Subject: Self-driving wheelchair platform for our laboratory

Dear design office,

Our university robotics group needs an autonomous wheelchair as a research platform. It should follow corridor walls, turn into doorways and avoid obstacles by itself. Nobody will ride in it for now. We need one, built this year. Our own workshop will build it and keep changing it, so sensors must be easy to move.

It must drive at 6 km/h on dry floors and paved yards, climb 1 : 12 ramps without a time limit, and stand on a 10° slope with the power off. Our corridors are 1,760 mm wide and our doors 940 mm clear. The lift allows 1,500 mm of length and 800 mm of width. Please aim for 120 kg ready to run, since two of us load it into a van. It also carries 15 kg of further electronics.

We expect two hours of mixed driving per charge. One person should be able to change the batteries without taking the computer off, and to push and steer the vehicle when it is dead.

On board go a PC with our two ISA cards (210 mm long, standard brackets) and a camera that looks 150° to each side and 30° up and down. A hand control always overrides the computer. When the vehicle touches something at bumper height, it must stop driving towards it, even if the PC has crashed. It must not drive while on charge, as ISO 7176-14 asks.

Parts and material should stay below EUR 15,000, without our own labour. We don't want to pay for tooling that makes one vehicle.

Kind regards,
Robotics group, workshop and automation

The designer's answer:

**What ramps and doorways ask of the wheels**

1. *Loads.* I size for 152 kg: an estimated 119 kg vehicle, 15 kg of electronics, and 18 kg in hand, which is what gel batteries would add. On 1 : 12 it needs 124 N for the slope and about 30 N for rolling. With wheels of 260 mm radius that is 154 × 0.26 / 2 = 20 N m each. Standing on 10° takes 259 N, or 34 N m each. The centre of mass lies an estimated 270 mm behind the front axle, so each front wheel carries 477 N and each rear wheel 268 N.

2. *Driven front wheels, steered rear wheels.* Free castors would be simpler, but they flip over when the vehicle backs out of a doorway, and throw the tail sideways. I steer the rear wheels, at a wheelbase of 750 mm.

3. *Motors along the chassis.* Set across it end to end, two motors with their brakes need 2 × (158 + 46) = 408 mm, and there are 406 mm between the side plates, before any gearbox. Lying lengthwise behind the axle, they leave the middle free for the batteries.

4. *Worm and spur gears, 43 : 1.* A two-start worm on 32 teeth turns the drive round the corner, and 19 on 51 teeth finish it. At 2,650 rpm the wheel turns at 370°/s, which is 6.0 km/h. The 250 W motor gives 0.90 × 43 = 39 N m before losses. I count on 26 N m, and 60 N m briefly. A worm of 10° lead runs backwards under load, so each motor has a spring-applied brake: 1.2 × 43 = 52 N m at the wheel.

5. *Output shaft of 20 mm in 42CrMo4.* In a sideways skid (friction 0.8) the bearing sees 477 × 0.086 + 382 × 0.26 = 140 N m, about 180 MPa. Mild steel would leave little for bumps.

**Moving it when it is dead**

6. *Parted gears and a pulled pin.* Pushing through the worm would turn the motor 43 times as fast as the wheel. A lever slides the output gear about 12.4 mm, past its 11 mm teeth, and a spring returns it. The steering actuator locks itself, so its rod hangs on a pin with a spring cotter that comes out by hand.

**Steering that still turns at full lock**

7. *One actuator and a track rod.* Two actuators would have to be kept in step. The worst place is the end of extension. The actuator's lever shrinks there from 64 to 42 mm, and the far fork turns 1.8 times as fast as the near one. Scrubbing on the spot takes 268 × 0.8 × 0.045 = 9.7 N m a wheel, so 9.7 × 2.8 = 27 N m, against 750 N × 0.042 m = 31.5 N m. At 1,000 N there are 42.

8. *Kingpins of 16 mm in 42CrMo4.* A rear wheel that skids sideways bends its kingpin with about 69 N m, or 174 MPa. They turn in flanged bronze bushes.

**A stiff core and a frame that can be changed**

9. *Welded chassis.* Two 4 mm S235 plates carry gearboxes and kingpin sleeves. Bolted profile could slip under the overhung wheels. A flat tie under the gearboxes and a tube above them take that overhang. Two bent legrest hangers are bolted inside the nose.

10. *Slotted perimeter.* A welded sensor frame would need new brackets at each change. I use 40 × 40 aluminium profile with 8 mm slots. Eight wide sonars, six infrared switches and four narrow sonars clamp to it, and the looms run in its inner slots. Holes in the nose shields would tie the narrow sonars to one place, so they stand on bent clamps on the front and side rails, where no shield hides them.

**Stopping without the computer**

11. *Touch all round.* Two safety edges cover the nose, and ribbon switches cover sides, rear corners and tail. Their lines go to a board that inhibits the power module directly: forward for the nose, reverse for the tail, and both for as long as a side or rear corner is touched, since even creeping could press on towards the obstacle. Someone then parts the gears and pushes the vehicle clear, on a ramp with a second person holding it, since parted gears leave the wheels unbraked. Each line ends in a resistor, so a cut lead counts as a touch. The stop button, both freewheel switches and the computer's beat hold the contactor. When it drops, the brakes fall. A crashed computer would so take the joystick with it. A hand-drive switch on the rear box therefore takes the beat's place and cuts off the computer's signals; the other stops still act.

12. *Charging.* The charge socket's third pole inhibits the power module. The charger must be one for eight lithium iron phosphate cells: 8 × 3.65 = 29.2 V.

**Batteries below, computer above**

13. *Sliding tray.* Two 12.8 V, 40 Ah lithium iron phosphate batteries hold 1,024 Wh. At 80% use and an estimated 250 W that is 3.3 h. Each must give 40 A steadily, as the ramp takes about 30 A, and 80 A for 10 s, as motors, steering and converter can draw 60 + 3 + 10 = 73 A. Lifting them out upwards would mean removing the computer. Their tray slides 333 mm forward between the gearboxes. The front battery lifts out in the open nose, and the rear one slides forward and follows.

14. *Computer on the armrests.* A folded aluminium case stands on a 4 mm deck. With 28 kg on it, an armrest tube sees at most about 45 MPa at its bolt holes. The camera's leads come through the roof 62 mm behind the pan axis, so they need a loop that follows the head.

**Making one, without tooling**

- Chassis and forks: mostly S235, laser-cut, sawn, bent or turned, then welded. The kingpin bores are reamed after welding.
- Gear housings and lids: milled from solid 6061, since a casting needs a pattern. One dowel sits in a hole and the other in a slot, so scatter in their distance can't jam the lid.
- Worms, gears and shafts: 42CrMo4, turned, and hobbed or chased. Gear teeth and worm threads are hardened.
- Case, hoods, shields and sonar clamps: mostly folded 5052 sheet with bends of one thickness radius.
- Small covers, camera mounts and the card cage: printed in PA12, so bosses and undercuts cost no mould.
- Bought: motors, brakes, throated worm wheels, bearings, actuator, tyres, batteries, sensors, power module and computer parts.
- Cables: most sensor leads and the motor leads have keyed plugs, and split glands close round finished cables. The frame sensors' leads end in one potted box a side, so they are changed as a set.

**Assembly**

1. Weld and coat chassis and forks; press in the bushes.
2. Pin the actuator to its bracket. Build each gearbox on the bench, bolt it in, then fit motor and brake; fill with oil.
3. Fit forks, rear wheels, track rod and angle sensor.
4. Fit tray guides, seat pan and power case, then slide in the batteries.
5. Fit drive wheels, perimeter frame and sensors.
6. Fit backrest, armrests and deck; build the case on the deck.
7. Lay the cables, insert the fuse, and try every stop with the wheels raised.

**Service**

- Batteries: pull the plug, undo two tray screws, and draw the tray to its stops; there strap and leads come off.
- Gearbox: level and drain plugs are in the lid, and two threads jack it off.

**Check against the brief**

- 6 km/h: 6.0 by calculation, with no reserve for flattened tyres or a low battery; to be tested.
- 1 : 12 ramp: met by calculation, 20 of 26 N m.
- 10° with power off: met by calculation, 34 of 52 N m.
- 1,500 × 800 mm: met, 1,352 × 720 over the switches.
- 940 mm door: 110 mm a side when straight. The turn from the corridor is to be tested, as the tail swings out by roughly 0.3 m.
- 120 kg: not shown yet. With 29 kg of gel batteries it would be 137 kg. I keep their 40 Ah for the two hours, but in lithium iron phosphate blocks of at most 5.5 kg each: 137 − 29 + 11 = 119 kg. That leaves 1 kg in hand on an estimate, so the parts' masses must be summed before release and the finished vehicle must be weighed. The centre of mass lies some 25 mm higher for it, at an estimated 0.5 m; the brakes would lift the tail only above 134 × 9.81 × 0.26 / 430 = 0.8 m.
- 15 kg of electronics: met by calculation. The 152 kg include it, and the armrest tubes see 45 MPa, against 235 for S235.
- Two hours: to be tested.
- Battery change with the computer in place: met, as the front battery, drawn out, stands 72 mm ahead of the case.
- Pushing and steering by hand: both releases are there; the effort is to be tested.
- ISA cards: met, with two slots for 210 mm cards and their brackets.
- Camera angles: missed. The camera's axis lies 34 mm above the roof, so sideways it sees less than 10° down, and the modem hides the view near 150° left. It needs a taller mount.
- Hand control: overrides the computer while that runs, and after a crash once the hand-drive switch is turned and the start button pressed; to be tested.
- Touch stop: missed at speed, since a touch cuts the drive at once but the vehicle runs on, as the first weak spot says. The inhibits are to be tested all round.
- Charging inhibit: provided; to be tested.
- Movable sensors: met on the rails, as far as their leads reach.
- Following walls, turning into doorways and avoiding obstacles: the sensors are there; the software is still to be written and tried.
- Built this year: not shown; delivery times and workshop hours have to be planned first.
- No tooling for one vehicle: to be settled for the rims, safety edges and case posts, whose extruded sections must be found in stock.
- EUR 15,000: not costed, which needs suppliers' prices before release, and lithium batteries cost more than gel. Milled housings, bought worm wheels, stock profile and printed parts serve it.

Weak spots I accept, all but the first:

- From 6 km/h the brakes need about 0.5 m, and the nose gives some 25 mm. The sonars must slow the vehicle first. At nose and tail they must set creep speed themselves, without the computer, from farther off than slowing takes down a 1 : 12 ramp, where even the brakes need about 0.7 m (2 × 52 / 0.26 + 30 − 124 = 306 N on 152 kg), and see a clothed leg in the test. Which range and lobe do that, without taking paving or a door frame for a leg, has to be worked out by trial, and with it how the input board reads them. From 0.1 m/s the brakes need about 2 mm, and 10 mm more for each 0.1 s before they grip, to be measured against the tail's 12 mm ribbons and the sides' 5 mm. As the tail swings out in turns, it has to be worked out how the side sonars must slow it too.
- The wheel discs give 120 counts a turn, or 13.6 mm each, which is coarse for dead reckoning.
- Steering on the spot has little reserve at full extension.
- The worm wheel's contact stress at peak torque, estimated at 380 MPa, is still to be tested.

The model below still lacks two changes, the creep speed that the nose, tail and side sonars set by themselves and the taller camera mount, and I release it only with both.

design.py (build123d, millimetres) builds the pieces and their assembly, and ends with product, the parts list, where each made piece names the folder of its shop programs. Part 1 of 7:

FILE: design.py
"""Autonomous wheelchair: front drive, steered rear wheels, a sensor frame, and a computer case on the armrests.

x runs from the front axle to the tail, z up from the floor. u is the distance from the middle plane; a side is -1 (left) or 1 (right).
"""

import math
from functools import cache

from build123d import *


SIDES = (-1, 1)
PITCH = {3: 0.5, 4: 0.7, 5: 0.8, 6: 1, 8: 1.25, 10: 1.5, 12: 1.75}  # ISO coarse threads
CLEAR = {3: 3.4, 4: 4.5, 5: 5.5, 6: 6.6, 8: 9, 10: 11, 12: 12.5}
TAPPING_D, PILOT, TAPPING_CLEAR = 3.5, 2.8, 4
LEAD_IN, PRESS, RUNNING = 0.5, 0.04, 0.06
K5, K6, N7, H7 = 0.007, 0.012, -0.016, 0.012  # what a bearing's journal (to 12, and above) and its tight or sliding seat have over their sizes
SHEET, STOUT, WALL = 1.5, 2, 2.5  # two sheets, each bent at a radius of one thickness, and a printed wall
B6204, B6004 = (20, 47, 14, 28.6), (20, 42, 12, 27)  # ball bearings: bore, outside, width, inner ring
B6000, B6201, B6901 = (10, 26, 8, 15.1), (12, 32, 10, 18.4), (12, 24, 6, 15.8)
B3004 = (20, 42, 16, 27)  # two rows in angular contact: it bears the overhung worm's thrust and tilt

# Wheels
WHEEL_R, WHEEL_U, TYRE_W, TREAD_BLOCKS = 260, 282, 54, 80  # tyre 57-406
REAR_R, REAR_U, REAR_TYRE_W, WHEELBASE = 135, 205, 44, 750
FRONT_RIM = dict(r=194, width=34, depth=16)  # bead seat 406, ISO 5775
REAR_RIM = dict(r=90.6, width=28, depth=11)  # bead seat 194, ISO 5775
RIM_BED, RIM_WALL = 3.5, 2.5
FRONT_LACING = dict(count=24, hub_r=44, offset=28, rings=(19, 13), rim=FRONT_RIM, length=165)
REAR_LACING = dict(count=12, hub_r=27, offset=14, rings=(12, 6), rim=REAR_RIM, length=73)
SPOKE_D, SPOKE_GRIP, SPOKE_THREAD = 3, 8, 14
NIPPLE_D, NIPPLE_L, NIPPLE_HEAD = 5, 15, 8
VALVE_D, VALVE_L, VALVE_FOOT, VALVE_HOLE = 8, 30, 11, 8.5  # Schrader valve
HUB_U0, HUB_U1 = 244, 306
HUB_SEAT_U, HUB_SPIGOT, HUB_RECESS = 290, 40, 34
DISC_R, DISC_HOLES, DISC_RING, DISC_HOLE_D, DISC_SCREW_R = 192, 30, 170, 13, 32
ODOMETER_ANGLES, ODOMETER_GAP = (60, 46.5), 1.5  # a hole pitch and an eighth apart: 4.5 out of phase, where each switch sees a hole for 6.5 at least
ODOMETER_D, ODOMETER_FACE, ODOMETER_L = 8, 6.5, 50  # M8 x 1
REFLECTOR_D, REFLECTOR_ALONG, REFLECTOR_SPOKE = 74, 118, 8
REAR_HUB_L, REAR_HUB_BORE, REAR_SPACER_D, FORK_GAP = 56, 24, 18, 64

# Chassis
PLATE_U, PLATE_T, PLATE_TOP = 203, 4, 490
PLATE_OUT = PLATE_U + PLATE_T
PLATE_WINDOW = (205, 232, 150, 64)  # beside the motor's screws: x, z, length, height
CROSS_XS, CROSS_SIZE, CROSS_WALL = (60, 480), 30, 4
CROSS_Z = PLATE_TOP - STOUT - CROSS_SIZE / 2
BEAM_X, BEAM_Z, BEAM_SIZE = 640, 385, 40
TIE, TIE_X = (25, 6), 20  # under the gearboxes, against the wheels' overhang; the battery tray slides on it
GUSSET_U, GUSSET_LAP = 130, 20  # from the beam to the kingpin's sleeve
BATTERY, BATTERY_X0, TERMINAL = (197, 165, 170), 114, (70, 67.5, 8)  # 12.8 V 40 Ah block, behind the freewheel levers' swing; both posts stand at one end
BEARER, BEARER_XS = (30, 8), (210, 375)
# To change the batteries: pull their plug, undo the tray's two screws, and draw it forward between the gearboxes to its stops, where they lift out in the open nose
TRAY_Z, TRAY_PLAY, TRAY_H, TRAY_WINDOW = 180, 1.5, 30, (140, 110, 15)
TRAY_WALL_W, TRAY_WALL_WINDOW, TRAY_FLANGE = 90, (54, 125, 15), 28  # its two tall ends hold the strap
TONGUE_U, TONGUE_W, TONGUE_X = 64, 32, -5  # two tongues are screwed to the tie, and their ends are turned up to pull by
TRAY_EAR, TRAY_TRAVEL = (44, 96), 333  # two ears at its rear run under the guides, so that it can't tip: length, u
TRAY_GUIDE, TRAY_GUIDE_U, TRAY_GUIDE_XS = (30, 5), 102, (120, 510)
GUIDE_WASHER, GUIDE_WASHER_U, TRAY_STOP_U = (6.4, 17, 3), 106, 93
STRAP, STRAP_HOOK = (30, 15), 8  # a channel over both batteries, hooked in the tray's rear wall
STRAP_PAD, STRAP_GAP = (160, 28, 6), 4  # foam, squeezed by a third
FUSE_HOLDER, FUSE_LUG, FUSE_AT, STUD = (56, 30, 24), 35, (-15, 280), (4, 10)  # on the tray's front wall, where a hand reaches it between the wheels
BATTERY_SOCKET, SOCKET_LUG = (56, 30, 44), 35  # under the front cross tube
BATTERY_PLUG, PLUG_DROP, PLUG_GRIP = (44, 20, 60), 29, 18  # it pulls out forward, under the pan's apron
BOOT = (22, 17, 9)  # over each post and its lug: diameter, height, and the mouth for the lead
TUBE_D, TUBE_WALL, TUBE_BEND, TUBE_U, TUBE_FOOT = 22, 2, 44, 220, 450
SOCKET_D, SOCKET_WALL = 26, 1.8
SOCKET_Z0, SOCKET_Z1, SOCKET_BOLT_Z = 440, 540, 515
SOCKET_KNOB = (38, 20, 12)  # inside each front socket: diameter, height, thread
ARM_X0, ARM_X1, ARM_Z = 20, 455, 750
BACK_X, BACK_Z, BACK_END = 515, 1010, 640
SOCKET_XS = (ARM_X0, ARM_X1, BACK_X)
HANGER_D, HANGER_BEND = 18, 45
HANGER_X, HANGER_Z, HANGER_END, HANGER_FOOT = -95, 476, 10, 350
HANGER_BOLTS = ((-15, HANGER_Z), (HANGER_X, 385))

# Gearbox, with x and height from the output axis. Worm 16:1 and spur gears 51:19 give 43:1
MODULE, BACKLASH = 1.5, 0.15
GEAR_TEETH, PINION_TEETH = 51, 19
WORM_WHEEL_TEETH, STARTS, HELIX = 32, 2, 10
LAY_X = MODULE * (GEAR_TEETH + PINION_TEETH) / 2
WORM_D = STARTS * MODULE / math.sin(math.radians(HELIX))
WORM_WHEEL_D = WORM_WHEEL_TEETH * MODULE / math.cos(math.radians(HELIX))
WORM_LEAD = STARTS * math.pi * MODULE / math.cos(math.radians(HELIX))
WORM_DROP, WORM_U = 33, 162  # the centres of a catalogue worm wheel
WORM_HALF, WORM_NECK, WORM_SEAT_X, WORM_END = 15, 12.5, 85, 109
WORM_CLIP, WORM_CLIP_GROOVE = (19, 25, 1.2), 1.3  # DIN 471 for 20
WORM_RELIEF = 13  # the housing's bore ahead of the worm's bearing runs out past the room's round corner
BOX_R, BOX_END, BOX_TOP, BOX_BOTTOM = 62, 112, 62, -83
ROOM_R, LAY_ROOM_R = 44, 30
LID_U, SPLIT_U, FLOOR_U, SPIGOT_D, SPIGOT_H = 102, 118, 182, 52, 3
END_FLOAT = 0.2  # both shafts' bearings slide in their seats
SEAL = (25, 40, 7)  # DIN 3760
GEAR_U0, GEAR_U1, GEAR_HUB_D, GEAR_BORE = 131, 142, 36, 22
THRUST_RING, GEAR_SLEEVE = (70, 130), (32, 160)  # the release pin pushes close under its root, and a long hub keeps the gear from cocking: diameter, u
TIP_CHAMFER, TOOTH_LEAD_IN = 1.2, (4.4, 0.5)  # the tooth ends that slide into mesh are pointed by a cone in each gap: its diameter, and how far outside the pitch circle
COLLAR_U, COLLAR_D, ABUT_D = 176, 39, 26
WORM_WHEEL_OUT, WORM_WHEEL_W, WORM_WHEEL_HUB, WORM_WHEEL_L, LAY_D, LAY_STEP_D = 53.5, 12, 30, 20, 14, 18
AXLE_D, AXLE_END, AXLE_THREAD, HUB_WASHER = 20, 313, 12, (13, 30, 6)
KEY, KEY_DEPTH, KEY_US, KEY_SLIDING = (6, 40), 3.5, (146, 264), 0.06  # DIN 6885 A; the sliding gear's keyway is D10
LAY_KEY, LAY_KEY_DEPTH, LAY_KEY_U = (5, 16), 3, 166  # DIN 6885 A
LID_SCREWS = ((-53, 0), (-30, 44), (40, 50), (96, -4), (60, -68), (-22, -48))
LID_DOWELS, DOWEL, LID_JACKS = ((-46, 26), (80, 36)), (5, 16), ((-45, -26), (98, 14))  # two threads jack the lid off its dowels
FLANK_BAND = 0.02  # each flank of the lid's dowel slot, plus or minus
DOWEL_SLOT = (DOWEL[0] + 2 * FLANK_BAND, 3, 9)  # the lid takes the front dowel in a reamed hole and the rear one in a slot that points at it: width, between its centres, depth
BREATHER_AT, OIL_PLUGS_AT, OIL_PLUG = (36, 24), ((26, -27), (52, -38)), (10, 8, 14, 3.5)  # filler, level and drain: M10 x 1, its length, head and height
MOUNT_SCREWS = ((-38, 36), (-38, -36), (62, 46), (46, -60))
MOTOR_D, MOTOR_L, MOTOR_SHAFT, DRIVE_PIN = 80, 158, 10, 4
MOTOR_FLANGE, MOTOR_SCREWS = (80, 100, 8), (52, 84)
BRAKE_D, BRAKE_L, BRAKE_SCREW_R, BRAKE_LEAD_R, BRAKE_FLAT, COVER_L = 72, 30, 30, 16, 4, 46
BRAKE_PILOT, BRAKE_THREAD, COVER_SEAT = (40, 1.2), 12, 3
MOTOR_PLUG, MOTOR_PLUG_Z = (18, 30, 36), 100  # four poles, for motor and brake

# Freewheel release: half a turn of the lever slides the output gear out of mesh, against a spring
CAM_U, CAM_D, CAM_THROW, CAM_FOOT = 133, 20, 6.5, 41
CAM_FLATS, CAM_WASHER, LEVER_GAP = 9, (5.3, 15, 1.2), 2.5
CAM_PIN, CAM_PIN_ROOT = (6, 10), 1
CAM_BUSH, CAM_BUSH_Z = (CAM_D, 22, 10), 45  # wrapped bush, ISO 3547
LEVER_T, LEVER_W, LEVER_L, LEVER_R = 5, 18, 100, 28
LEVER_SLOT_R, LEVER_SWING, STOP_ANGLE, STOP_D, STOP_L = 20, 190, 225, 5, 8
TOGGLE_R, TOGGLE_REACH, TOGGLE_DEAD, TOGGLE_Z = 14, 80, 140, 82  # a spring on the lever passes its dead centre only where the teeth have parted
TOGGLE_D, TOGGLE_WIRE, TOGGLE_COILS, TOGGLE_FREE, ANCHOR = 12, 1.4, 26, 52, (5, 8, 4)  # its posts: thread, body and neck
LOBE, LEVER_SWITCH, SWITCH_SCREW, SWITCH_TRAVEL = (14, 2), (16, 28, 10), (4, 13), 1.5  # the lever's lobe (radius, rise) shuts a switch only in full mesh
SPRING_D, SPRING_WIRE, SPRING_COILS, SPRING_FREE = 38, 2.2, 3.5, 50

# Steering
TRAIL, KINGPIN_D, SLEEVE_D = 45, 16, 30
KINGPIN_X = WHEELBASE - TRAIL
BUSH_D, BUSH_L, BUSH_FLANGE, CLIP = 20, 22, (28, 2), (12, 23, 1.3)  # DIN 6799 clip
CROWN_Z, CROWN_T, LEG_T, LEG_HALF = 295, 6, 5, 24
SLEEVE_Z0, SLEEVE_Z1, KINGPIN_TOP = 318, 433, 447
CROWN_TOP = CROWN_Z + CROWN_T
STEER_ARM, ACKERMANN = 140, 16  # the arms aim at the middle of the front axle
DRIVE_ARM, DRIVE_ARM_ANGLE = 66, 15
ROD_X, ROD_U = KINGPIN_X + STEER_ARM * math.cos(math.radians(ACKERMANN)), REAR_U + STEER_ARM * math.sin(math.radians(ACKERMANN))
RAM_X, RAM_Y1 = KINGPIN_X - DRIVE_ARM * math.cos(math.radians(DRIVE_ARM_ANGLE)), REAR_U + DRIVE_ARM * math.sin(math.radians(DRIVE_ARM_ANGLE))
ROD_D, ROD_POST, BALL_W, ROD_END_L, ROD_END_GAP = 14, 24, 12, 42, 26
ROD_Z = CROWN_TOP + ROD_POST + BALL_W / 2
RAM_Y0, RAM_EYE, RAM_PIN, RAM_THREAD = -70, 20, 10, 13.25
RAM_STROKE, RAM_BODY, RAM_ROD, RAM_PLUG = (-57, 38), 205, 20, (-40, 115, 25)
RAM_Z = CROWN_TOP + RAM_EYE / 2
STIRRUP_T, STIRRUP_W = 4, 44
BOSS_D, BOSS_HOLE, BOSS_L = 20, 14, 20  # a welded boss bears each of the actuator's pins over two diameters: 30 MPa at 1000 N
PULL_HEAD, COTTER, COTTER_Z = (20, 12), 4, 6  # the rod's pin goes in from below and a spring cotter locks it in its boss; both pull out without a tool at any lock, so that the chair can be steered when it is pushed
STRIP_Z, STRIP_T, STRIP_X0, STRIP_U, STRIP_W = 454, 2, 365, 236, 22
STRIP_TABS, STRIP_SCREW_Z = (385, 565), 475
ANGLE_SENSOR = (52, 60)
ANGLE_SCREW_R, ANGLE_SHAFT, SET_SCREW_Z = 20, 6, 442
STEER_BOX_SHAPE = ((440, 346), (498, 346), (498, 310), (612, 310), (612, 436), (440, 436))
STEER_BOX_H, STEER_BOX_SCREWS = 30, ((455, 362), (455, 420), (596, 420))
STEER_DRIVER, STEER_DRIVER_AT = (80, 55, 18), (525, 395)
STEER_PORT, STEER_GROMMET = (585, 362), (22, 18)
COVER_PORT, COVER_GROMMET = (STEER_DRIVER_AT[1], 14), (14, 10)  # in the cover's front wall: its height, and how far it stands off the side plate
COUPLING, COUPLING_AT, COUPLING_LUG = (20, 70, 13), (365, 373), 18  # the steering loom's plug and socket on the left side plate: diameter, length, height of its axis
LOOM_CLIPS, LEAD_CLIP_XS, LEAD_CLIP_U = ((214, 465), (420, 474)), (358, 707), 242  # the screws of the clips for that loom, and for the angle sensor's lead on its strip
LOOM_D, LEAD_D, CLIP_REACH = 5, 3, 9

# Perimeter frame: slotted profile 40 x 40, slot 8
RAIL, SLOT, LIP, SLOT_DEPTH, CORE = 40, 8.2, 4.3, 12.5, 6.8
RAIL_X0, RAIL_X1, RAIL_U, RAIL_Z = -410, 880, 335, 265
RAIL_TOP, RAIL_BOTTOM = RAIL_Z + RAIL / 2, RAIL_Z - RAIL / 2
RAIL_IN, RAIL_OUT = RAIL_U - RAIL / 2, RAIL_U + RAIL / 2
FRONT_X, FRONT_Z, TAIL_X = RAIL_X0 + RAIL / 2, RAIL_Z - RAIL, RAIL_X1 - RAIL / 2
POST_X, UNDER_Z, PACKER = 485, 155, 10
OUTRIGGER_X0, OUTRIGGER_U, OUTRIGGER_Z, END_CAP = -421, PLATE_U - RAIL / 2, FRONT_Z - RAIL - PACKER, 3  # the caps stand behind the bumper's travel
OUTRIGGER_X1, OUTRIGGER_BOLTS, BRACKET_T = -40, (-115, -60), 4
BUMPER_OUT, BUMPER_UP, BUMPER_DOWN, BUMPER_L = 50, 11, 28, 353
BUMPER_NOSE = (2.5, 12)  # the rib along its face, which a wall meets first: rise, width
BUMPER_WALL, BUMPER_SKIN, BUMPER_WEB, TAPE = 3.5, 1.5, 4, (4, 16)
TAPE_RIB, TAPE_GAP = (2, 5), 0.2  # behind the nose, it presses the tape's middle: height, width
STRUT_T, STRUT_YS = 3, (3, 7.5, 10.5)  # two bowed struts back the tape, and fold over 25 at 0.7 N per mm, long after it has switched: their distance from its middle at web, knee and foot
RIBBON_L, RIBBON_PITCH, RIBBON_X0, RIBBON_PROUD = 300, 310, -250, 5
TAIL_PROUD, CORNER_L = 12, 40  # the tail's ribbons stand 7 beyond the rear tyres, and run round both corners
SUNK_D, SUNK = 15, 13  # bolt heads in the sides lie under the slot's floor, behind the ribbons
SENSOR_SOCKET, LOOM_BOX, LOOM_BOX_X, LOOM_PLUG = (8, 6), (36, 30, 16), 455, (-11, 0, 26)
SENSOR_H, SIDE_SONAR_XS, END_SONAR_U, CORNER_ANGLE = 16, (290, 840), 95, 28
SHIELD_U, SHIELD_W, SHIELD_T, SHIELD_AHEAD, SPLAY = 232, 160, 3, 14, 5
SHIELD_Z0, SHIELD_Z1, SHIELD_WING = 253, 462, 88
SHIELD_FOOT, SHIELD_CAP = (140, 36, 26), (150, 9, 16)
SHIELD_SCREW, SHIELD_SEAT, M8_WASHER = (45, 262), 12.5, (8.4, 16, 1.6)
NARROW_D, NARROW_U, NARROW_X, NARROW_SEAT = 40, 42, -262, (14, 50)  # on clamps, on the front rail and the side rails; the face's place from the clamp's screw, which a short key reaches under the barrel
MARKER, MARKER_AT = (12, 56), (30, 382)

# Armrests, backrest, lamps, joystick
STAY, STAY_ZS = (16, 5), (575, 650)
PANEL_X0, PANEL_X1, PANEL_Z0, PANEL_Z1 = 33, 442, 543, 697
BAND_X, BAND_W, KNOB_X, PANEL_SCREW_XS = 228, 30, 285, (50, 420)
PANEL_U = TUBE_U + STAY[1] / 2
PAD, PAD_ROUND, PAD_X0, PAD_BOLT_XS = (390, 50, 24), 6, 15, (130, 340)
DECK_Z, DECK_T, FOOT = ARM_Z + TUBE_D / 2 + PAD[2], 4, (20, 6)
DECK_WINDOW = (320, 300, 30)
LAMP_D, LAMP_X, LAMP_U, LAMP_Z = 62, -108, 227, 672
LAMP_LUG, LAMP_BOLT, LAMP_ARM_T, LAMP_ARM_W, LAMP_ARM_ZS = 8, (-62, 634), 6, 18, (648, 684)
JOY_X0, JOY_X1, JOY_Y, JOY_W = -115, 12, 240, 70
JOY_Z0, JOY_SEAM, JOY_Z1, JOY_GUARD = 719, 751, 795, 827
JOY_GASKET, JOY_SQUEEZE = 4, 0.6
JOY_BOSS_XS, JOY_KEEL_XS, JOY_KEEL_Z, JOY_PORT = (-95, -55), (-35, -10), 709, (-10, -18)
JOY_FLOOR, JOY_GROMMET = 5, (10, 7)
STICK_X, STICK_D = -18, 22
BOARD_Z0, BOARD_Z1, BOARD_T, BOARD_BOLT_ZS = 600, 780, 9, (630, 750)
REAR_HOOD, REAR_HOOD_Z, REAR_BOLT_PITCH = (408, 190, 110), 877, 90
STUD_NUT = 2.5  # thin nuts hold the plate and its bolts while the hood is off
INPUT_BOARD, INPUT_BOARD_HOLES, INPUT_BOARD_AT = (160, 100), (150, 90), (-90, 0)
REAR_HOOD_PORT, STOP_BUTTON_D, START_AT, HAND_AT = (-150, 55), 22, 70, 140

# Power case
PAN_X0, PAN_X1, PAN_SCREW_U, PAN_APRON = 38, 497, 180, 40
POWER_HOOD, POWER_X, POWER_SCREW_U, HOOD_FOOT = (236, 380, 150), 305, 140, 20
HOOD_PORTS, HOOD_PORT_Z, PAN_PORTS = (-150, 150), 75, ((335, 30), (335, -45))
GLAND_D, GLAND_BORE, GLAND_FLATS, GLAND_H, GLAND_THREAD = 40, 28, 46, 30, 12  # M40 x 1.5
GLAND_HOLE, CLINCH = GLAND_D + 0.4, {4: (5.4, 0.9, 7.9, 2), 6: (8.7, 0.9, 11, 4)}  # a clinch nut's shank and body
MAIN_SWITCH_AT, CHARGE_AT, BREAKER_AT, BREAKER_D = (115, 0), (115, 60), (115, -60), 12  # in the seat pan, ahead of the hood
FUSE_BLOCK, FUSE_BLOCK_AT, FUSE_BLOCK_LUG = (36, 24, 32), (388, -63), 25
POWER_MODULE, POWER_MODULE_Y, UNIT_LUG = (180, 110, 42), 120, 100
MODULE_PLUGS = {"left motor": (-62, -35), "right motor": (-38, -35), "joystick": (-14, -35), "minus": (12, -35), "lamps": (40, -35), "plus": (70, -35),
                "charger": (-50, 0), "steering": (-10, 0), "brake feed": (35, 0), "bumpers": (35, 35), "computer": (70, 30)}  # keyed sockets in its top
CONVERTER, CONVERTER_Y = (180, 98, 40), -128
CONTACTOR, CONTACTOR_AT, CONTACTOR_LUG = (40, 44, 62), (395, -8), 30
PCB_T, PCB_HOLE, STANDOFF = 1.6, 3.2, (4.2, 8)
STOP_BOARD, STOP_BOARD_HOLES, STOP_BOARD_AT = (100, 80), (90, 70), (250, -8)

# Computer case
CASE_X0, CASE_X1, CASE_U, CASE_H, CASE_RIM = 50, 500, 235, 450, 18
CASE_Z0 = DECK_Z + DECK_T + FOOT[1]
CASE_X, CASE_Z, CASE_Z1 = (CASE_X0 + CASE_X1) / 2, CASE_Z0 + CASE_H / 2, CASE_Z0 + CASE_H
POST, POST_T, POST_SIDE_HOLE, POST_RIM_HOLE, POST_FACE_HOLE = (62, 25), 7, 50, 30, 15
POST_X0, POST_U = CASE_X0 + SHEET, CASE_U - SHEET
RIM_SCREW_Z, WALL_SCREW_Z, SHELF_SCREW_Z, PATCH_ZS, HANDLE_Z = 214, 160, 68, (-20, -160), 198  # from the case's middle
WALL_U, WALL_SCREW_X = POST_U - POST_T - SHEET, CASE_X - POST_X0 - POST_SIDE_HOLE
SHELF_Z, SHELF_L, SHELF_X, SHELF_RIM = CASE_Z + 81, 410, 265, 21
HANDLE_D, HANDLE_OUT, HANDLE_BEND = 12, 45, 24
GRIP_D, GRIP_BEND, GRIP_SPAN, GRIP_OUT, GRIP_Z = 10, 16, 235, 31, 1210
GRIP_BLOCK = (28, 24, 10)  # round each foot of a carry handle
CORD_D, CORD_U, CORD_ZS = 5, CASE_U + 4, ((1108, 968), (1085, 960), (932, 940), (912, 932))  # elastic cords: their heights at the front handle and at the backrest
CORD_STOP, CORD_STOP_AT, CORD_PITCH = (16, 10, 24), (157, 926), 13  # it draws the lower two together
BAND_Z0, BAND_T, BAND_U = 1155, 6, POST_U - POST_T
ROOF_LUG, ROOF_LUG_X, ROOF_CLIP, ROOF_CLIP_U = (28, 20, 8), 164, (14, 8, 2.5), 35  # stacking lugs on the roof's sides and two clips on its front: length, reach, height
FLOOR_LUG = (28, 8, 2.5)  # in the middle of the floor's sides
CASE_FEET = [(CASE_X + i * 190, j * 170) for i in SIDES for j in SIDES]
CARD, CARD_PITCH, CARDS = (160, 100), 20.32, 6  # Eurocard, 4 HP
CAGE_AT, CAGE_WALL, CARD_SLOT, KEEPER_SCREW_Z = (72, -95), 4, 2, 12
CAGE_W = CARDS * CARD_PITCH + 4 * CAGE_WALL
CARD_PLUG_PLACES = ((68, -8), (-70, 0))
DISK, DISK_AT, DISK_SCREW = (200, 146, 42), (175, 125), 50  # 5.25 inch bay
MAINBOARD, MAINBOARD_AT, MAINBOARD_HOLES = (305, 220), (262, -80), (285, 200)
ISA_X, ISA_PITCH, ISA_CARD, ISA_SUNK = -120, 20.32, (210, 112), 8  # two ISA slots, 0.8 inch apart
ISA_FINGERS, ISA_SEAT = (22, 133), 7  # from the card's bracket, and their length; their height above the mainboard
ISA_BRACKET, ISA_BRACKET_X, ISA_TAB, ISA_TONGUE = (18.4, 0.8, 120), 7.5, (100.4, 11.4, 7), (10.2, 7.3)  # PC/AT bracket; its tab: height above the fingers, reach, screw
SLOT_FRAME, SLOT_FRAME_FOOT, SLOT_WINDOW = 56, 26, (13, 84)  # it takes both brackets' screws, and the sockets look through it
GUIDE_GRIP, GUIDE_SCREW = 6, (21, 24)  # a guide holds the cards' far ends upright and down
PSU, PSU_AT, PSU_SCREW = (150, 140, 86), (360, 130), 55
FAN, FAN_AT, FAN_SCREWS, REAR_PORTS = (80, 25), (100, 1030), 71.5, ((-172, 1040), (-116, 1040))
PATCH_H, ROUND_PLUG_AT = (76, 44), (92, -24)
PLUG_STRIP, PLUG_SCREW, PLUG_YS, PLUG_RISE = (130, 26, 20), 55, ((-45, 100), (146,)), (10, 0)
MODEM, MODEM_AT, MODEM_SCREW = (66, 104, 48), (335, -150), 35

# Camera head: pan and tilt on the roof
PAN_AT, TILT_Z, CAMERA = (82, 15), 1279, (40, 32, 32)
HEAD_MOTOR, HEAD_SCREW, HEAD_SHAFT = (30, 36), 23, 16
YOKE_Z, YOKE_T, YOKE_SCREW, YOKE_WALL = CASE_Z1 + 3, 4, 4.5, 15
CRADLE, CAMERA_THREAD = (24, 5, 3), (6.35, 1.27)  # its length, wall and flange; 1/4-20
ROOF_PORTS, ROOF_GROMMET = ((PAN_AT[0] + 62, PAN_AT[1]), (MODEM_AT[0], MODEM_AT[1] + 70)), (14, 10)

# Screws and nuts
HEX = {4: (7, 2.8, 3.2, 5), 5: (8, 3.5, 4.7, 6.2), 6: (10, 4, 5.2, 7), 8: (13, 5.3, 6.8, 9.2), 12: (18, 7.5, 10.8, 14.4)}  # across flats, head, nut, lock nut
CAP_HEAD = {3: 5.5, 4: 7, 5: 8.5, 6: 10, 8: 13}
BUTTON_HEAD = {3: 5.7, 4: 7.6, 5: 9.5, 6: 10.5, 8: 14}
KEY_SIZE = {3: 2, 4: 2.5, 5: 3, 6: 4, 8: 5}

UP, DOWN, AFT, AHEAD, RIGHT, LEFT = (0, 0, 1), (0, 0, -1), (1, 0, 0), (-1, 0, 0), (0, 1, 0), (0, -1, 0)
BASE = (Align.CENTER, Align.CENTER, Align.MIN)
HANG = (Align.CENTER, Align.CENTER, Align.MAX)


def polar(r, degrees):
    return r * math.cos(math.radians(degrees)), r * math.sin(math.radians(degrees))


def grid(dx, dy, at=(0, 0)):
    """The corners of a rectangle."""
    return [(at[0] + i * dx / 2, at[1] + j * dy / 2) for i in SIDES for j in SIDES]


def outline(corners):
    """A sketch through corners (x, y) or (x, y, radius)."""
    with BuildSketch() as sketch:
        Polygon(*[c[:2] for c in corners], align=None)
        for c in corners:
            if len(c) == 3:
                fillet(sketch.vertices().sort_by_distance((*c[:2], 0))[0], c[2])
    return sketch.sketch


def mirrored(half):
    """Corners on the right of the y axis, followed by their images."""
    return [*half, *[(-c[0], *c[1:]) for c in reversed(half)]]


def folded(line, t, r=None):
    """The section of a sheet that is bent square along this centre line."""
    points, flanks = [Vector(*p) for p in line], ([], [])
    ways = [(b - a).normalized() for a, b in zip(points, points[1:])]
    for p, before, after in zip(points, [ways[0], *ways], [*ways, ways[-1]]):
        turn = round(before.cross(after).Z)
        across = Vector(UP).cross(before + after if turn else before) * (t / 2)
        for hand, flank in zip((1, -1), flanks):
            q = p + across * hand
            flank.append((q.X, q.Y, (r or t) + t * (turn != hand)) if turn else (q.X, q.Y))
    return outline(flanks[0] + flanks[1][::-1])


def channel(width, height, t, feet=0):
    """The section of a U that stands on y = 0, with feet turned outward at its rim."""
    x = (width - t) / 2
    half = [(x, t / 2), (x, height - t / 2), (width / 2 + feet, height - t / 2)] if feet else [(x, t / 2), (x, height)]
    return folded([(-a, b) for a, b in reversed(half)] + half, t)


def steps(*lands):
    """Corners (radius, z) of a run of diameters, each given as (d, from, to) or (d, from, to, first chamfer, last chamfer); a bore's chamfers are negative."""
    points = []
    for d, z0, z1, *chamfers in lands:
        c0, c1 = chamfers or (0, 0)
        points += [(d / 2 - c0, z0), (d / 2, z0 + abs(c0))] if c0 else [(d / 2, z0)]
        points += [(d / 2, z1 - abs(c1)), (d / 2 - c1, z1)] if c1 else [(d / 2, z1)]
    return points


def half_section(outside, inside=None):
    """The sketch that is revolved about z."""
    return Plane.XZ * outline(outside + (inside[::-1] if inside else [(0, outside[-1][1]), (0, outside[0][1])]))


def drilled(at, along, d, depth, **more):
    return dict(at=tuple(at), along=tuple(along), d=d, depth=depth, **more)


def tapped(at, along, m, depth, pitch=None):
    """A thread of that depth, in a core hole that runs three pitches further."""
    p = pitch or PITCH[m]
    return drilled(at, along, round(m - p + 0.001, 1), depth + 3 * p, tap=m, tap_depth=depth, **({"pitch": p} if pitch else {}))


def reamed(at, along, d, depth):
    return drilled(at, along, round(d - (0.2 if d <= 13 else 0.5), 1), depth, ream=d)


def bores(holes):
    """What drills, reamers and taps take away."""
    tools = []
    for h in holes:
        r, start = h.get("ream", h["d"]) / 2, -h.get("clear", 0)
        lands = [(h["tap"], start, h["tap_depth"]), (h["d"], h["tap_depth"], h["depth"])] if "tap" in h else [(2 * r, start, h["depth"])]
        wall = steps(*lands)
        if "countersink" in h:
            wall = [(h["countersink"] / 2 - start, start), (r, h["countersink"] / 2 - r), wall[-1]]
        with BuildPart() as tool:
            revolve(Plane.XZ * outline([(0, start), *wall, (0, h["depth"] + 0.3 * h["d"] * ("angle" not in h))]), Axis.Z)
        tools.append(tool.part.moved(Plane(h["at"], z_dir=h["along"]).location))
    return tools


def seat(at, along, d, depth, lead_in=0):
    """What a milled or bored round pocket takes away."""
    return make_turned(steps((d, 0, depth, -lead_in, 0))).moved(Plane(at, z_dir=along).location)


def pierced(plane, places, d, depth=12):
    """Cutters for round holes through a sheet that lies near this plane."""
    return [Solid.make_cylinder(d / 2, depth, Plane(plane.from_local_coords((*p, -depth / 2)), z_dir=plane.z_dir)) for p in places]


def tube_section(d, wall=None):
    with BuildSketch() as sketch:
        Circle(d / 2)
        if wall:
            Circle(d / 2 - wall, mode=Mode.SUBTRACT)
    return sketch.sketch


def make_bent(corners, radius, d, wall=None, holes=()):
    """Rod or tube, bent in the xz plane."""
    with BuildPart() as part:
        with BuildLine(Plane.XZ) as path:
            FilletPolyline(*corners, radius=radius)
        (x0, z0), (x1, z1) = corners[:2]
        sweep(Plane((x0, 0, z0), z_dir=(x1 - x0, 0, z1 - z0)) * tube_section(d, wall), path.wire())
        if holes:
            add(bores(holes), mode=Mode.SUBTRACT)
    return part.part


def make_length(section, length, holes=()):
    """A sawn length, along z from 0."""
    with BuildPart() as part:
        extrude(section, length)
        if holes:
            add(bores(holes), mode=Mode.SUBTRACT)
    return part.part


def make_turned(outside, inside=None, holes=()):
    with BuildPart() as part:
        revolve(half_section(outside, inside), Axis.Z)
        if holes:
            add(bores(holes), mode=Mode.SUBTRACT)
    return part.part


def make_pan(length, width, height, t, feet=0):
    """A sheet with four sides folded up and open corners; the two ends may have feet."""
    relief = 2 * t + 0.5
    with BuildPart() as part:
        extrude(Plane.XZ * channel(length, height, t, feet), width / 2 - relief, both=True)
        extrude(Plane.YZ * channel(width, height, t), length / 2 - relief, both=True)
    return part.part


# Standard parts

@cache
def make_cap_screw(d, length):
    with BuildPart() as part:
        revolve(half_section(steps((d, -length, 0, d / 10, 0), (CAP_HEAD[d], 0, d, 0, d / 12))), Axis.Z)
        with BuildSketch(Plane.XY.offset(d)):
            RegularPolygon(0.4 * d, 6, major_radius=False)
        extrude(amount=-0.55 * d, mode=Mode.SUBTRACT)
    return part.part


@cache
def make_button_screw(d, length):
    r, h = BUTTON_HEAD[d] / 2, 0.55 * d
    with BuildPart() as part:
        revolve(half_section([*steps((d, -length, 0, d / 10, 0)), (r, 0), (r, 0.15 * h), (0.9 * r, 0.4 * h), (0.45 * r, h)]), Axis.Z)
        with BuildSketch(Plane.XY.offset(h)):
            RegularPolygon(KEY_SIZE[d] / 2 * 0.9, 6, major_radius=False)
        extrude(amount=-0.6 * h, mode=Mode.SUBTRACT)
    return part.part


@cache
def make_tapping_screw(length):
    with BuildPart() as part:
        revolve(half_section([(0.35, -length), (TAPPING_D / 2, 2.8 - length), (TAPPING_D / 2, 0), (3.3, 0), (3.3, 1.7), (2.2, 2.9)]), Axis.Z)
    return part.part


def make_hex_bolt(d, length):
    with BuildPart() as part:
        Cylinder(d / 2, length, align=HANG)
        with BuildSketch():
            RegularPolygon(HEX[d][0] / 2, 6, major_radius=False)
        extrude(amount=HEX[d][1])
    return part.part


@cache
def make_nut(d, height=None):
    """A nylon-insert nut, or a plain nut of that height."""
    flats, _, body, total = HEX[d]
    with BuildPart() as part:
        with BuildSketch():
            RegularPolygon(flats / 2, 6, major_radius=False)
        extrude(amount=height or body)
        if not height:
            Cylinder(0.45 * flats, total, align=BASE)
        Hole(d / 2)
    return part.part


def make_shoulder_screw(d, length, thread, thread_l, head_d, head_h):
    """ISO 7379; the shoulder's end is at z = 0."""
    with BuildPart() as part:
        revolve(half_section(steps((thread, -thread_l, 0, 0.4, 0), (d - RUNNING, 0, length), (head_d, length, length + head_h, 0, LEAD_IN))), Axis.Z)
        with BuildSketch(Plane.XY.offset(length + head_h)):
            RegularPolygon(d / 4, 6, major_radius=False)
        extrude(amount=-0.6 * head_h, mode=Mode.SUBTRACT)
    return part.part


def make_ring(bore, d, height):
    with BuildPart() as part:
        extrude(tube_section(d, (d - bore) / 2), height)
    return part.part


def make_dowel(d, length):
    return make_turned(steps((d, 0, length, LEAD_IN, LEAD_IN)))


def make_inner_ring(bearing):
    bore, _, width, land = bearing
    return make_turned(steps((land, 0, width)), steps((bore, 0, width, -0.3, -0.3)))


def make_outer_ring(bearing):
    _, outside, width, land = bearing
    return make_turned(steps((outside, 0, width, 0.3, 0.3)), steps((land + 0.4, 0, width)))


def make_key(size, length):
    """Parallel key, along z; its bed is at x = 0."""
    with BuildPart() as part:
        with BuildSketch(Plane.YZ):
            SlotOverall(length, size, rotation=90)
        extrude(amount=size)
    return part.part


def make_clinch_nut(d):
    shank, sunk, body, height = CLINCH[d]
    return make_turned(steps((shank, -sunk, 0), (body, 0, height)), steps((d, -sunk, height)))


def make_clinch_stud():
    """Its head lies flush in the sheet, at z = 0."""
    return make_turned(steps((STUD[0], 0, STUD[1], 0, 0.45)))


def make_cable_clip(d):
    """The screw stands at the origin, and the cable runs along x."""
    wall = STOUT / 2
    with BuildPart() as part:
        with BuildSketch(Plane.YZ):
            with Locations((CLIP_REACH, d / 2 + wall)):
                Circle(d / 2 + wall)
            with Locations((-5, 0)):
                Rectangle(CLIP_REACH + 5, STOUT, align=Align.MIN)
            with Locations((CLIP_REACH, d / 2 + wall)):
                Circle(d / 2, mode=Mode.SUBTRACT)
        extrude(amount=5, both=True)
        Hole(CLEAR[4] / 2)
    return part.part


def make_gland():
    with BuildPart() as part:
        revolve(half_section(steps((GLAND_D, -GLAND_THREAD, 0), (GLAND_FLATS - 3, 0, GLAND_H, 0, 5))), Axis.Z)
        for z, height in ((0, 6), (10, 12)):
            with BuildSketch(Plane.XY.offset(z)):
                RegularPolygon(GLAND_FLATS / 2, 6, major_radius=False)
            extrude(amount=height)
        Hole(GLAND_BORE / 2)
    return part.part


def make_grommet(t, d, bore):
    lip = d + 0.75 * (d - bore)
    return make_turned(steps((lip, -2, 0), (d, 0, t), (lip, t, t + 2)), steps((bore, -2, t + 2)))


def make_tube_plug(d, wall):
    """z = 0 is the tube's end."""
    return make_turned(steps((d - 0.4, -3, 0, 1, 0), (d - 2 * wall + 0.04, 0, 11, 0, 1)))


def make_knob(d, height, stud, stud_l):
    with BuildPart() as part:
        revolve(half_section([*steps((stud, -stud_l, 0)), (d / 4, 0), (d / 4, 0.25 * height), (d / 2, 0.45 * height, 0.15 * height), (d / 2, height, 0.3 * height)]), Axis.Z)
    return part.part


def make_knob_nut():
    d, height, thread = SOCKET_KNOB
    with BuildPart() as part:
        revolve(half_section([(d / 4, 0), (d / 4, 0.4 * height), (d / 2, 0.55 * height, 2), (d / 2, height, 4)]), Axis.Z)
        Cylinder(3, thread, align=BASE, mode=Mode.SUBTRACT)
    return part.part


def socket_mouth(mouth, way, d, depth=4):
    """What the mouth of a keyed socket takes away; way: out of it."""
    with BuildPart() as part:
        Cylinder(d / 2, depth, align=HANG)
        with Locations((d / 2, 0, 0)):
            Box(d / 3, d / 5, depth, align=HANG, mode=Mode.SUBTRACT)
    return part.part.moved(Plane(mouth, z_dir=way).location)


def make_plug_socket(foot, way):
    """The M8 socket of a sensor, as it stands on its case."""
    with BuildPart() as part:
        Cylinder(SENSOR_SOCKET[0] / 2, SENSOR_SOCKET[1], align=BASE)
        add(socket_mouth((0, 0, SENSOR_SOCKET[1]), UP, SENSOR_SOCKET[0] - 2), mode=Mode.SUBTRACT)
    return part.part.moved(Plane(foot, z_dir=way).location)


# Chassis: the side plates lie in xy, with y for height

PLATE_HOLES = [
    *[tapped((x, WHEEL_R + z, PLATE_T), DOWN, ODOMETER_D, PLATE_T + 2, pitch=1) for x, z in (polar(DISC_RING, a) for a in ODOMETER_ANGLES)],
    *[tapped((x, STRIP_SCREW_Z, PLATE_T), DOWN, 4, PLATE_T + 2) for x in STRIP_TABS],
    *[tapped((*p, PLATE_T), DOWN, 4, PLATE_T + 2) for p in (*STEER_BOX_SCREWS, (COUPLING_AT[0], COUPLING_AT[1] - COUPLING_LUG), *LOOM_CLIPS)],
    *[tapped((STEER_DRIVER_AT[0] + i * (STEER_DRIVER[0] / 2 + 5), STEER_DRIVER_AT[1], PLATE_T), DOWN, 4, PLATE_T + 2) for i in SIDES],
]


def make_side_plate(holes=PLATE_HOLES):
    tail, rest, sill, nose = KINGPIN_X - SLEEVE_D / 2, UNDER_Z + RAIL / 2, TRAY_Z - BEARER[1] - 6, OUTRIGGER_Z - 25
    with BuildPart() as part:
        with BuildSketch():
            add(outline([(-130, nose, 8), (90, nose, 30), (130, sill, 30), (435, sill, 10), (450, rest, 10), (525, rest, 20), (545, 300, 20), (615, 300, 10), (615, 335, 10), (tail, 335),
                         (tail, 425), (640, 425, 20), (595, PLATE_TOP, 15), (-108, PLATE_TOP, 58), (-108, 215, 20), (-130, 200, 8)]))
            with Locations((0, WHEEL_R)):
                Circle(SPIGOT_D / 2 + 0.2, mode=Mode.SUBTRACT)
                with Locations(*MOUNT_SCREWS):
                    Circle(CLEAR[8] / 2, mode=Mode.SUBTRACT)
            with Locations(*[(x, OUTRIGGER_Z) for x in OUTRIGGER_BOLTS], (POST_X, UNDER_Z + RAIL)):
                Circle(CLEAR[8] / 2, mode=Mode.SUBTRACT)
            with Locations(*HANGER_BOLTS):
                Circle(CLEAR[6] / 2, mode=Mode.SUBTRACT)
            with Locations(STEER_PORT):
                Circle(STEER_GROMMET[0] / 2, mode=Mode.SUBTRACT)
            with Locations(PLATE_WINDOW[:2]):
                RectangleRounded(*PLATE_WINDOW[2:], 25, mode=Mode.SUBTRACT)
        extrude(amount=PLATE_T)
        if holes:
            add(bores(holes), mode=Mode.SUBTRACT)
    return part.part


def box_section(size, wall):
    with BuildSketch() as sketch:
        RectangleRounded(size, size, wall + 1)
        RectangleRounded(size - 2 * wall, size - 2 * wall, 1, mode=Mode.SUBTRACT)
    return sketch.sketch


def flat_section(width, height, r=0):
    with BuildSketch() as sketch:
        RectangleRounded(width, height, r) if r else Rectangle(width, height)
    return sketch.sketch


CROSS_HOLES = [tapped((0, k * CROSS_SIZE / 2, PLATE_U + s * u), (0, -k, 0), 4, CROSS_WALL + 2) for k, u in ((1, PAN_SCREW_U), (-1, SOCKET_LUG)) for s in SIDES]
BEAM_HOLES = [drilled((0, -BEAM_SIZE / 2, PLATE_U), RIGHT, 4, 4)]  # vent for welding
BEARER_HOLES = [tapped((0, BEARER[1] / 2, PLATE_U + s * GUIDE_WASHER_U), LEFT, 6, BEARER[1] + 2) for s in SIDES]
TIE_HOLES = [tapped((0, TIE[1] / 2, PLATE_U + s * TONGUE_U), LEFT, 6, TIE[1] + 2) for s in SIDES]
SOCKET_HOLES = [drilled((0, SOCKET_D / 2, SOCKET_BOLT_Z - SOCKET_Z0), LEFT, CLEAR[6], SOCKET_D + 2)]
HANGER_PATH = [(HANGER_END, HANGER_Z), (HANGER_X, HANGER_Z), (HANGER_X, HANGER_FOOT)]
HANGER_HOLES = [drilled((x, HANGER_D / 2, z), LEFT, CLEAR[6], HANGER_D + 2) for x, z in HANGER_BOLTS]


def make_cross_tube():
    return make_length(box_section(CROSS_SIZE, CROSS_WALL), 2 * PLATE_U, CROSS_HOLES)


def make_rear_beam():
    return make_length(box_section(BEAM_SIZE, STOUT), 2 * PLATE_U, BEAM_HOLES)


def make_bearer():
    return make_length(flat_section(*BEARER), 2 * PLATE_U, BEARER_HOLES)


def make_axle_tie():
    return make_length(flat_section(*TIE), 2 * PLATE_U, TIE_HOLES)


def make_gusset():
    """The right one; turned over, it is the left one."""
    back, tip = BEAM_X + BEAM_SIZE / 2, KINGPIN_X + 3
    with BuildPart() as part:
        with BuildSketch():
            add(outline([(back - GUSSET_LAP, GUSSET_U, 3), (back, GUSSET_U, 3), (tip, REAR_U - SLEEVE_D / 2 - 8, 3), (tip, PLATE_U), (back - GUSSET_LAP, PLATE_U)]))
            with Locations((KINGPIN_X, REAR_U)):
                Circle(SLEEVE_D / 2, mode=Mode.SUBTRACT)
        extrude(amount=PLATE_T / 2, both=True)
    return part.part


def make_socket():
    return make_length(tube_section(SOCKET_D, SOCKET_WALL), SOCKET_Z1 - SOCKET_Z0, SOCKET_HOLES)


def make_legrest_hanger():
    return make_bent(HANGER_PATH, HANGER_BEND, HANGER_D, STOUT, HANGER_HOLES)


BATTERY_XS = [BATTERY_X0 + (k + 0.5) * BATTERY[0] for k in range(2)]
TRAY_X0, TRAY_X1, TRAY_U = BATTERY_X0 - TRAY_PLAY - STOUT, BATTERY_X0 + 2 * BATTERY[0] + TRAY_PLAY + STOUT, BATTERY[1] / 2 + TRAY_PLAY + STOUT
EAR_X1 = TRAY_X1 - 3 * STOUT
EAR_X0, STRAP_H = EAR_X1 - TRAY_EAR[0], STOUT + BATTERY[2] + STRAP_GAP
STRAP_X0, STRAP_SCREW_X = TRAY_X0 - TRAY_FLANGE, TRAY_X0 - TRAY_FLANGE / 2 - STOUT
FUSE_STUDS = [(FUSE_AT[0], FUSE_AT[1] + s * FUSE_LUG) for s in SIDES]


def make_battery_tray():
    """z = 0 is its underside."""
    floor, relief, inside = STOUT / 2, 3 * STOUT, (Align.MIN, Align.CENTER, Align.MIN)
    front, rear, flange = TRAY_X0 + floor, TRAY_X1 - floor, STRAP_H - floor
    ends = folded([(STRAP_X0, flange), (front, flange), (front, floor), (rear, floor), (rear, STRAP_H + STRAP[1] + 10)], STOUT)
    with BuildPart() as part:
        extrude(Plane.XZ * ends, TRAY_WALL_W / 2, both=True)
        extrude(Plane.YZ.offset(TRAY_X0 + relief) * channel(2 * TRAY_U, TRAY_H, STOUT), EAR_X0 - TRAY_X0 - 2 * relief)
        with Locations((TRAY_X0 + relief, 0, 0)):
            Box(EAR_X1 - TRAY_X0 - relief, 2 * (TRAY_U - relief), STOUT, align=inside)
        with BuildSketch():
            with Locations(((EAR_X0 + EAR_X1) / 2, 0)):
                RectangleRounded(TRAY_EAR[0], 2 * TRAY_EAR[1], 1)
        extrude(amount=STOUT)
        for s in SIDES:
            extrude(Plane.XZ.offset(s * TONGUE_U) * folded([(TONGUE_X, TRAY_H), (TONGUE_X, floor), (TRAY_X0 + relief, floor)], STOUT), TONGUE_W / 2, both=True)
        with BuildSketch():
            with Locations(*[(x, 0) for x in BATTERY_XS]):
                RectangleRounded(*TRAY_WINDOW)
            with Locations(*[(TIE_X, s * TONGUE_U) for s in SIDES]):
                Circle(CLEAR[6] / 2)
        extrude(amount=STOUT, mode=Mode.SUBTRACT)
        with BuildSketch(Plane.YZ.offset(rear)):
            with Locations((0, STRAP_H / 2 + 10)):
                RectangleRounded(*TRAY_WALL_WINDOW)
            with Locations((0, STRAP_H + STRAP[1] / 2 - 1)):
                Rectangle(STRAP[0] + 1, STRAP[1] + 2)
        extrude(amount=STOUT, both=True, mode=Mode.SUBTRACT)
        add(pierced(Plane.YZ.offset(front), [(y, z - TRAY_Z) for y, z in FUSE_STUDS], STUD[0]) + pierced(Plane.XY.offset(flange), [(STRAP_SCREW_X, 0)], CLINCH[6][0]), mode=Mode.SUBTRACT)
    return part.part


TRAY_GUIDE_L, TRAY_STOP_X = TRAY_GUIDE_XS[1] - TRAY_GUIDE_XS[0], EAR_X0 - TRAY_TRAVEL - 3

TRAY_GUIDE_HOLES = [*[drilled((GUIDE_WASHER_U - TRAY_GUIDE_U, TRAY_GUIDE[1] / 2, x - TRAY_GUIDE_XS[0]), LEFT, CLEAR[6], TRAY_GUIDE[1] + 2) for x in BEARER_XS],
                    tapped((TRAY_STOP_U - TRAY_GUIDE_U, TRAY_GUIDE[1] / 2, TRAY_STOP_X - TRAY_GUIDE_XS[0]), LEFT, 6, TRAY_GUIDE[1] + 2)]


def make_tray_guide():
    """The right one; turned over, it is the left one. The tip of a screw at its front end stops the tray's ear."""
    return make_length(flat_section(*TRAY_GUIDE), TRAY_GUIDE_L, TRAY_GUIDE_HOLES)


STRAP_L = TRAY_X1 + STRAP_HOOK - STRAP_X0
STRAP_HOLES = [drilled((0, 0, STRAP_SCREW_X - STRAP_X0), RIGHT, CLEAR[6], STOUT + 2)]


def strap_section():
    half = STRAP[0] / 2
    return outline(mirrored([(half, 0), (half, STRAP[1]), (half - STOUT, STRAP[1]), (half - STOUT, STOUT)]))


def make_battery_strap():
    return make_length(strap_section(), STRAP_L, STRAP_HOLES)


def make_battery_socket():
    """z = 0 lies under the cross tube, and its mouth looks along +y."""
    with BuildPart() as part:
        add(make_unit(BATTERY_SOCKET, SOCKET_LUG))
        add(make_battery_plug(), mode=Mode.SUBTRACT)
    return part.part


def make_battery_plug():
    """In its socket's place; two chamfers key it."""
    width, height, length = BATTERY_PLUG
    with BuildPart() as part:
        with Locations((0, BATTERY_SOCKET[1] / 2 - PLUG_GRIP, PLUG_DROP)):
            Box(width, length, height, align=(Align.CENTER, Align.MIN, Align.CENTER))
        chamfer(part.edges().filter_by(Axis.Y).group_by(Axis.Z)[0], 4)
        with Locations((0, BATTERY_SOCKET[1] / 2 - PLUG_GRIP + length, PLUG_DROP)):
            Box(width + 10, 6, height, align=(Align.CENTER, Align.MAX, Align.CENTER))
    return part.part


def make_battery():
    with BuildPart() as part:
        extrude(flat_section(*BATTERY[:2], 6), BATTERY[2])
        chamfer(part.edges().group_by(Axis.Z)[0], 2)
        with Locations(*[(TERMINAL[0], s * TERMINAL[1], BATTERY[2]) for s in SIDES]):
            Cylinder(8, TERMINAL[2], align=BASE)
        with Locations(*[(TERMINAL[0], s * TERMINAL[1], BATTERY[2] + TERMINAL[2]) for s in SIDES]):
            Hole(3, 14)
    return part.part


def make_terminal_boot():
    """It grips the post; z = 0 lies on the battery, and the lead leaves toward -y."""
    d, height, mouth = BOOT
    with BuildPart() as part:
        revolve(half_section([(d / 2, 0), (d / 2, height, 4)]), Axis.Z)
        Cylinder(7.8, height - 2, align=BASE, mode=Mode.SUBTRACT)
        add(pierced(Plane.XZ.offset(d / 2), [(0, TERMINAL[2] + 2)], mouth), mode=Mode.SUBTRACT)
    return part.part


# Gearbox: the left one, with z for u

def half_tooth(teeth, r, helix=0):
    """Half the angle that an involute tooth of 20 degrees takes at that radius."""
    slant = math.cos(math.radians(helix))
    pitch, pressure = teeth * MODULE / slant / 2, math.atan(math.tan(math.radians(20)) / slant)
    roll = math.acos(min(pitch * math.cos(pressure) / r, 1))
    return math.degrees(math.pi / 2 / teeth - BACKLASH / 2 / pitch + math.tan(pressure) - pressure - math.tan(roll) + roll)


def gear_sketch(teeth):
    """One tooth lies on +x."""
    root, tip = MODULE * (teeth / 2 - 1.25), MODULE * (teeth / 2 + 1)
    radii = [root + (tip - root) * k / 5 for k in range(6)]
    with BuildSketch() as sketch:
        with BuildLine():
            for k in range(teeth):
                middle, following = 360 * k / teeth, 360 * (k + 1) / teeth
                rising, falling = ([polar(r, middle + s * half_tooth(teeth, r)) for r in radii] for s in SIDES)
                Spline(*rising)
                ThreePointArc(rising[-1], polar(tip, middle), falling[-1])
                Spline(*falling[::-1])
                Line(falling[0], polar(root, following - half_tooth(teeth, root)))
        make_face()
    return sketch.sketch


def tooth_gaps(teeth, u):
    """Where the cones stand that point the teeth's ends."""
    return [(*polar(MODULE * teeth / 2 + TOOTH_LEAD_IN[1], 360 * (k + 0.5) / teeth), u) for k in range(teeth)]


def tooth_lead_ins(teeth, u, way):
    """What pointing takes away from the teeth's ends at u; way: into the metal."""
    r, tip = TOOTH_LEAD_IN[0] / 2, MODULE * (teeth / 2 + 1)
    with BuildPart() as rim:
        revolve(Plane.XZ * outline([(tip - TIP_CHAMFER - 1, -1), (tip + 1, -1), (tip + 1, TIP_CHAMFER + 1)]), Axis.Z)
    return [rim.part.moved(Plane((0, 0, u), z_dir=way).location), *[Solid.make_cone(r + 0.1, 0, r + 0.1, Plane(Vector(p) - Vector(way) * 0.1, z_dir=way)) for p in tooth_gaps(teeth, u)]]


def keyway_reach(bore, key, depth):
    return bore / 2 - depth + key + 0.3


def keyway(bore, key, depth, play=0):
    """The groove in a hub, toward +x."""
    reach, half = keyway_reach(bore, key, depth), (key + play) / 2
    return outline([(0, -half), (reach, -half), (reach, half), (0, half)])


def gearbox_outline():
    with BuildSketch() as sketch:
        Circle(BOX_R)
        add(outline([(0, BOX_TOP), polar(BOX_R, 250), (48, BOX_BOTTOM, 40), (BOX_END, BOX_BOTTOM, 2), (BOX_END, 20, 4), (72, BOX_TOP, 30)]))
    return sketch.sketch


def gearbox_room():
    with BuildSketch() as sketch:
        Circle(ROOM_R)
        add(outline([(0, 0), polar(ROOM_R, 270), (LAY_X + LAY_ROOM_R, -ROOM_R, 10), (LAY_X + LAY_ROOM_R, 21, 22), polar(ROOM_R, 74)]))
    return sketch.sketch


SEAL_U = PLATE_U + SPIGOT_H - SEAL[2]
SPIGOT_TOP = PLATE_U + SPIGOT_H
# Round pockets, each (mouth, way in, diameter, depth, lead-in); those that state a lead-in are bored seats
FLOOR_SEATS = [((0, 0, FLOOR_U), UP, B6204[1] - 9, SPIGOT_TOP - FLOOR_U), ((0, 0, FLOOR_U), UP, B6204[1] + H7, B6204[2], LEAD_IN),
               ((LAY_X, 0, FLOOR_U), UP, B6000[1] - 6, B6000[2] + 1), ((LAY_X, 0, FLOOR_U), UP, B6000[1] + H7, B6000[2], LEAD_IN)]
LID_SEATS = [((0, 0, SPLIT_U), DOWN, B6004[1] - 8, B6004[2] + 1), ((0, 0, SPLIT_U), DOWN, B6004[1] + H7, B6004[2] + END_FLOAT, LEAD_IN),
             ((LAY_X, 0, SPLIT_U), DOWN, B6000[1] - 6, B6000[2] + 1), ((LAY_X, 0, SPLIT_U), DOWN, B6000[1] + H7, B6000[2] + END_FLOAT, LEAD_IN)]
WORM_SEATS = [((BOX_END, -WORM_DROP, WORM_U), AHEAD, B3004[1] - 8, BOX_END - WORM_SEAT_X + WORM_RELIEF), ((BOX_END, -WORM_DROP, WORM_U), AHEAD, B3004[1], BOX_END - WORM_SEAT_X, LEAD_IN)]
SEAL_SEATS = [((0, 0, SPIGOT_TOP), DOWN, SEAL[1], SEAL[2], LEAD_IN)]
SPLIT_HOLES = [*[tapped((*p, SPLIT_U), UP, 5, 11) for p in LID_SCREWS], *[reamed((*p, SPLIT_U), UP, DOWEL[0], 10) for p in LID_DOWELS]]
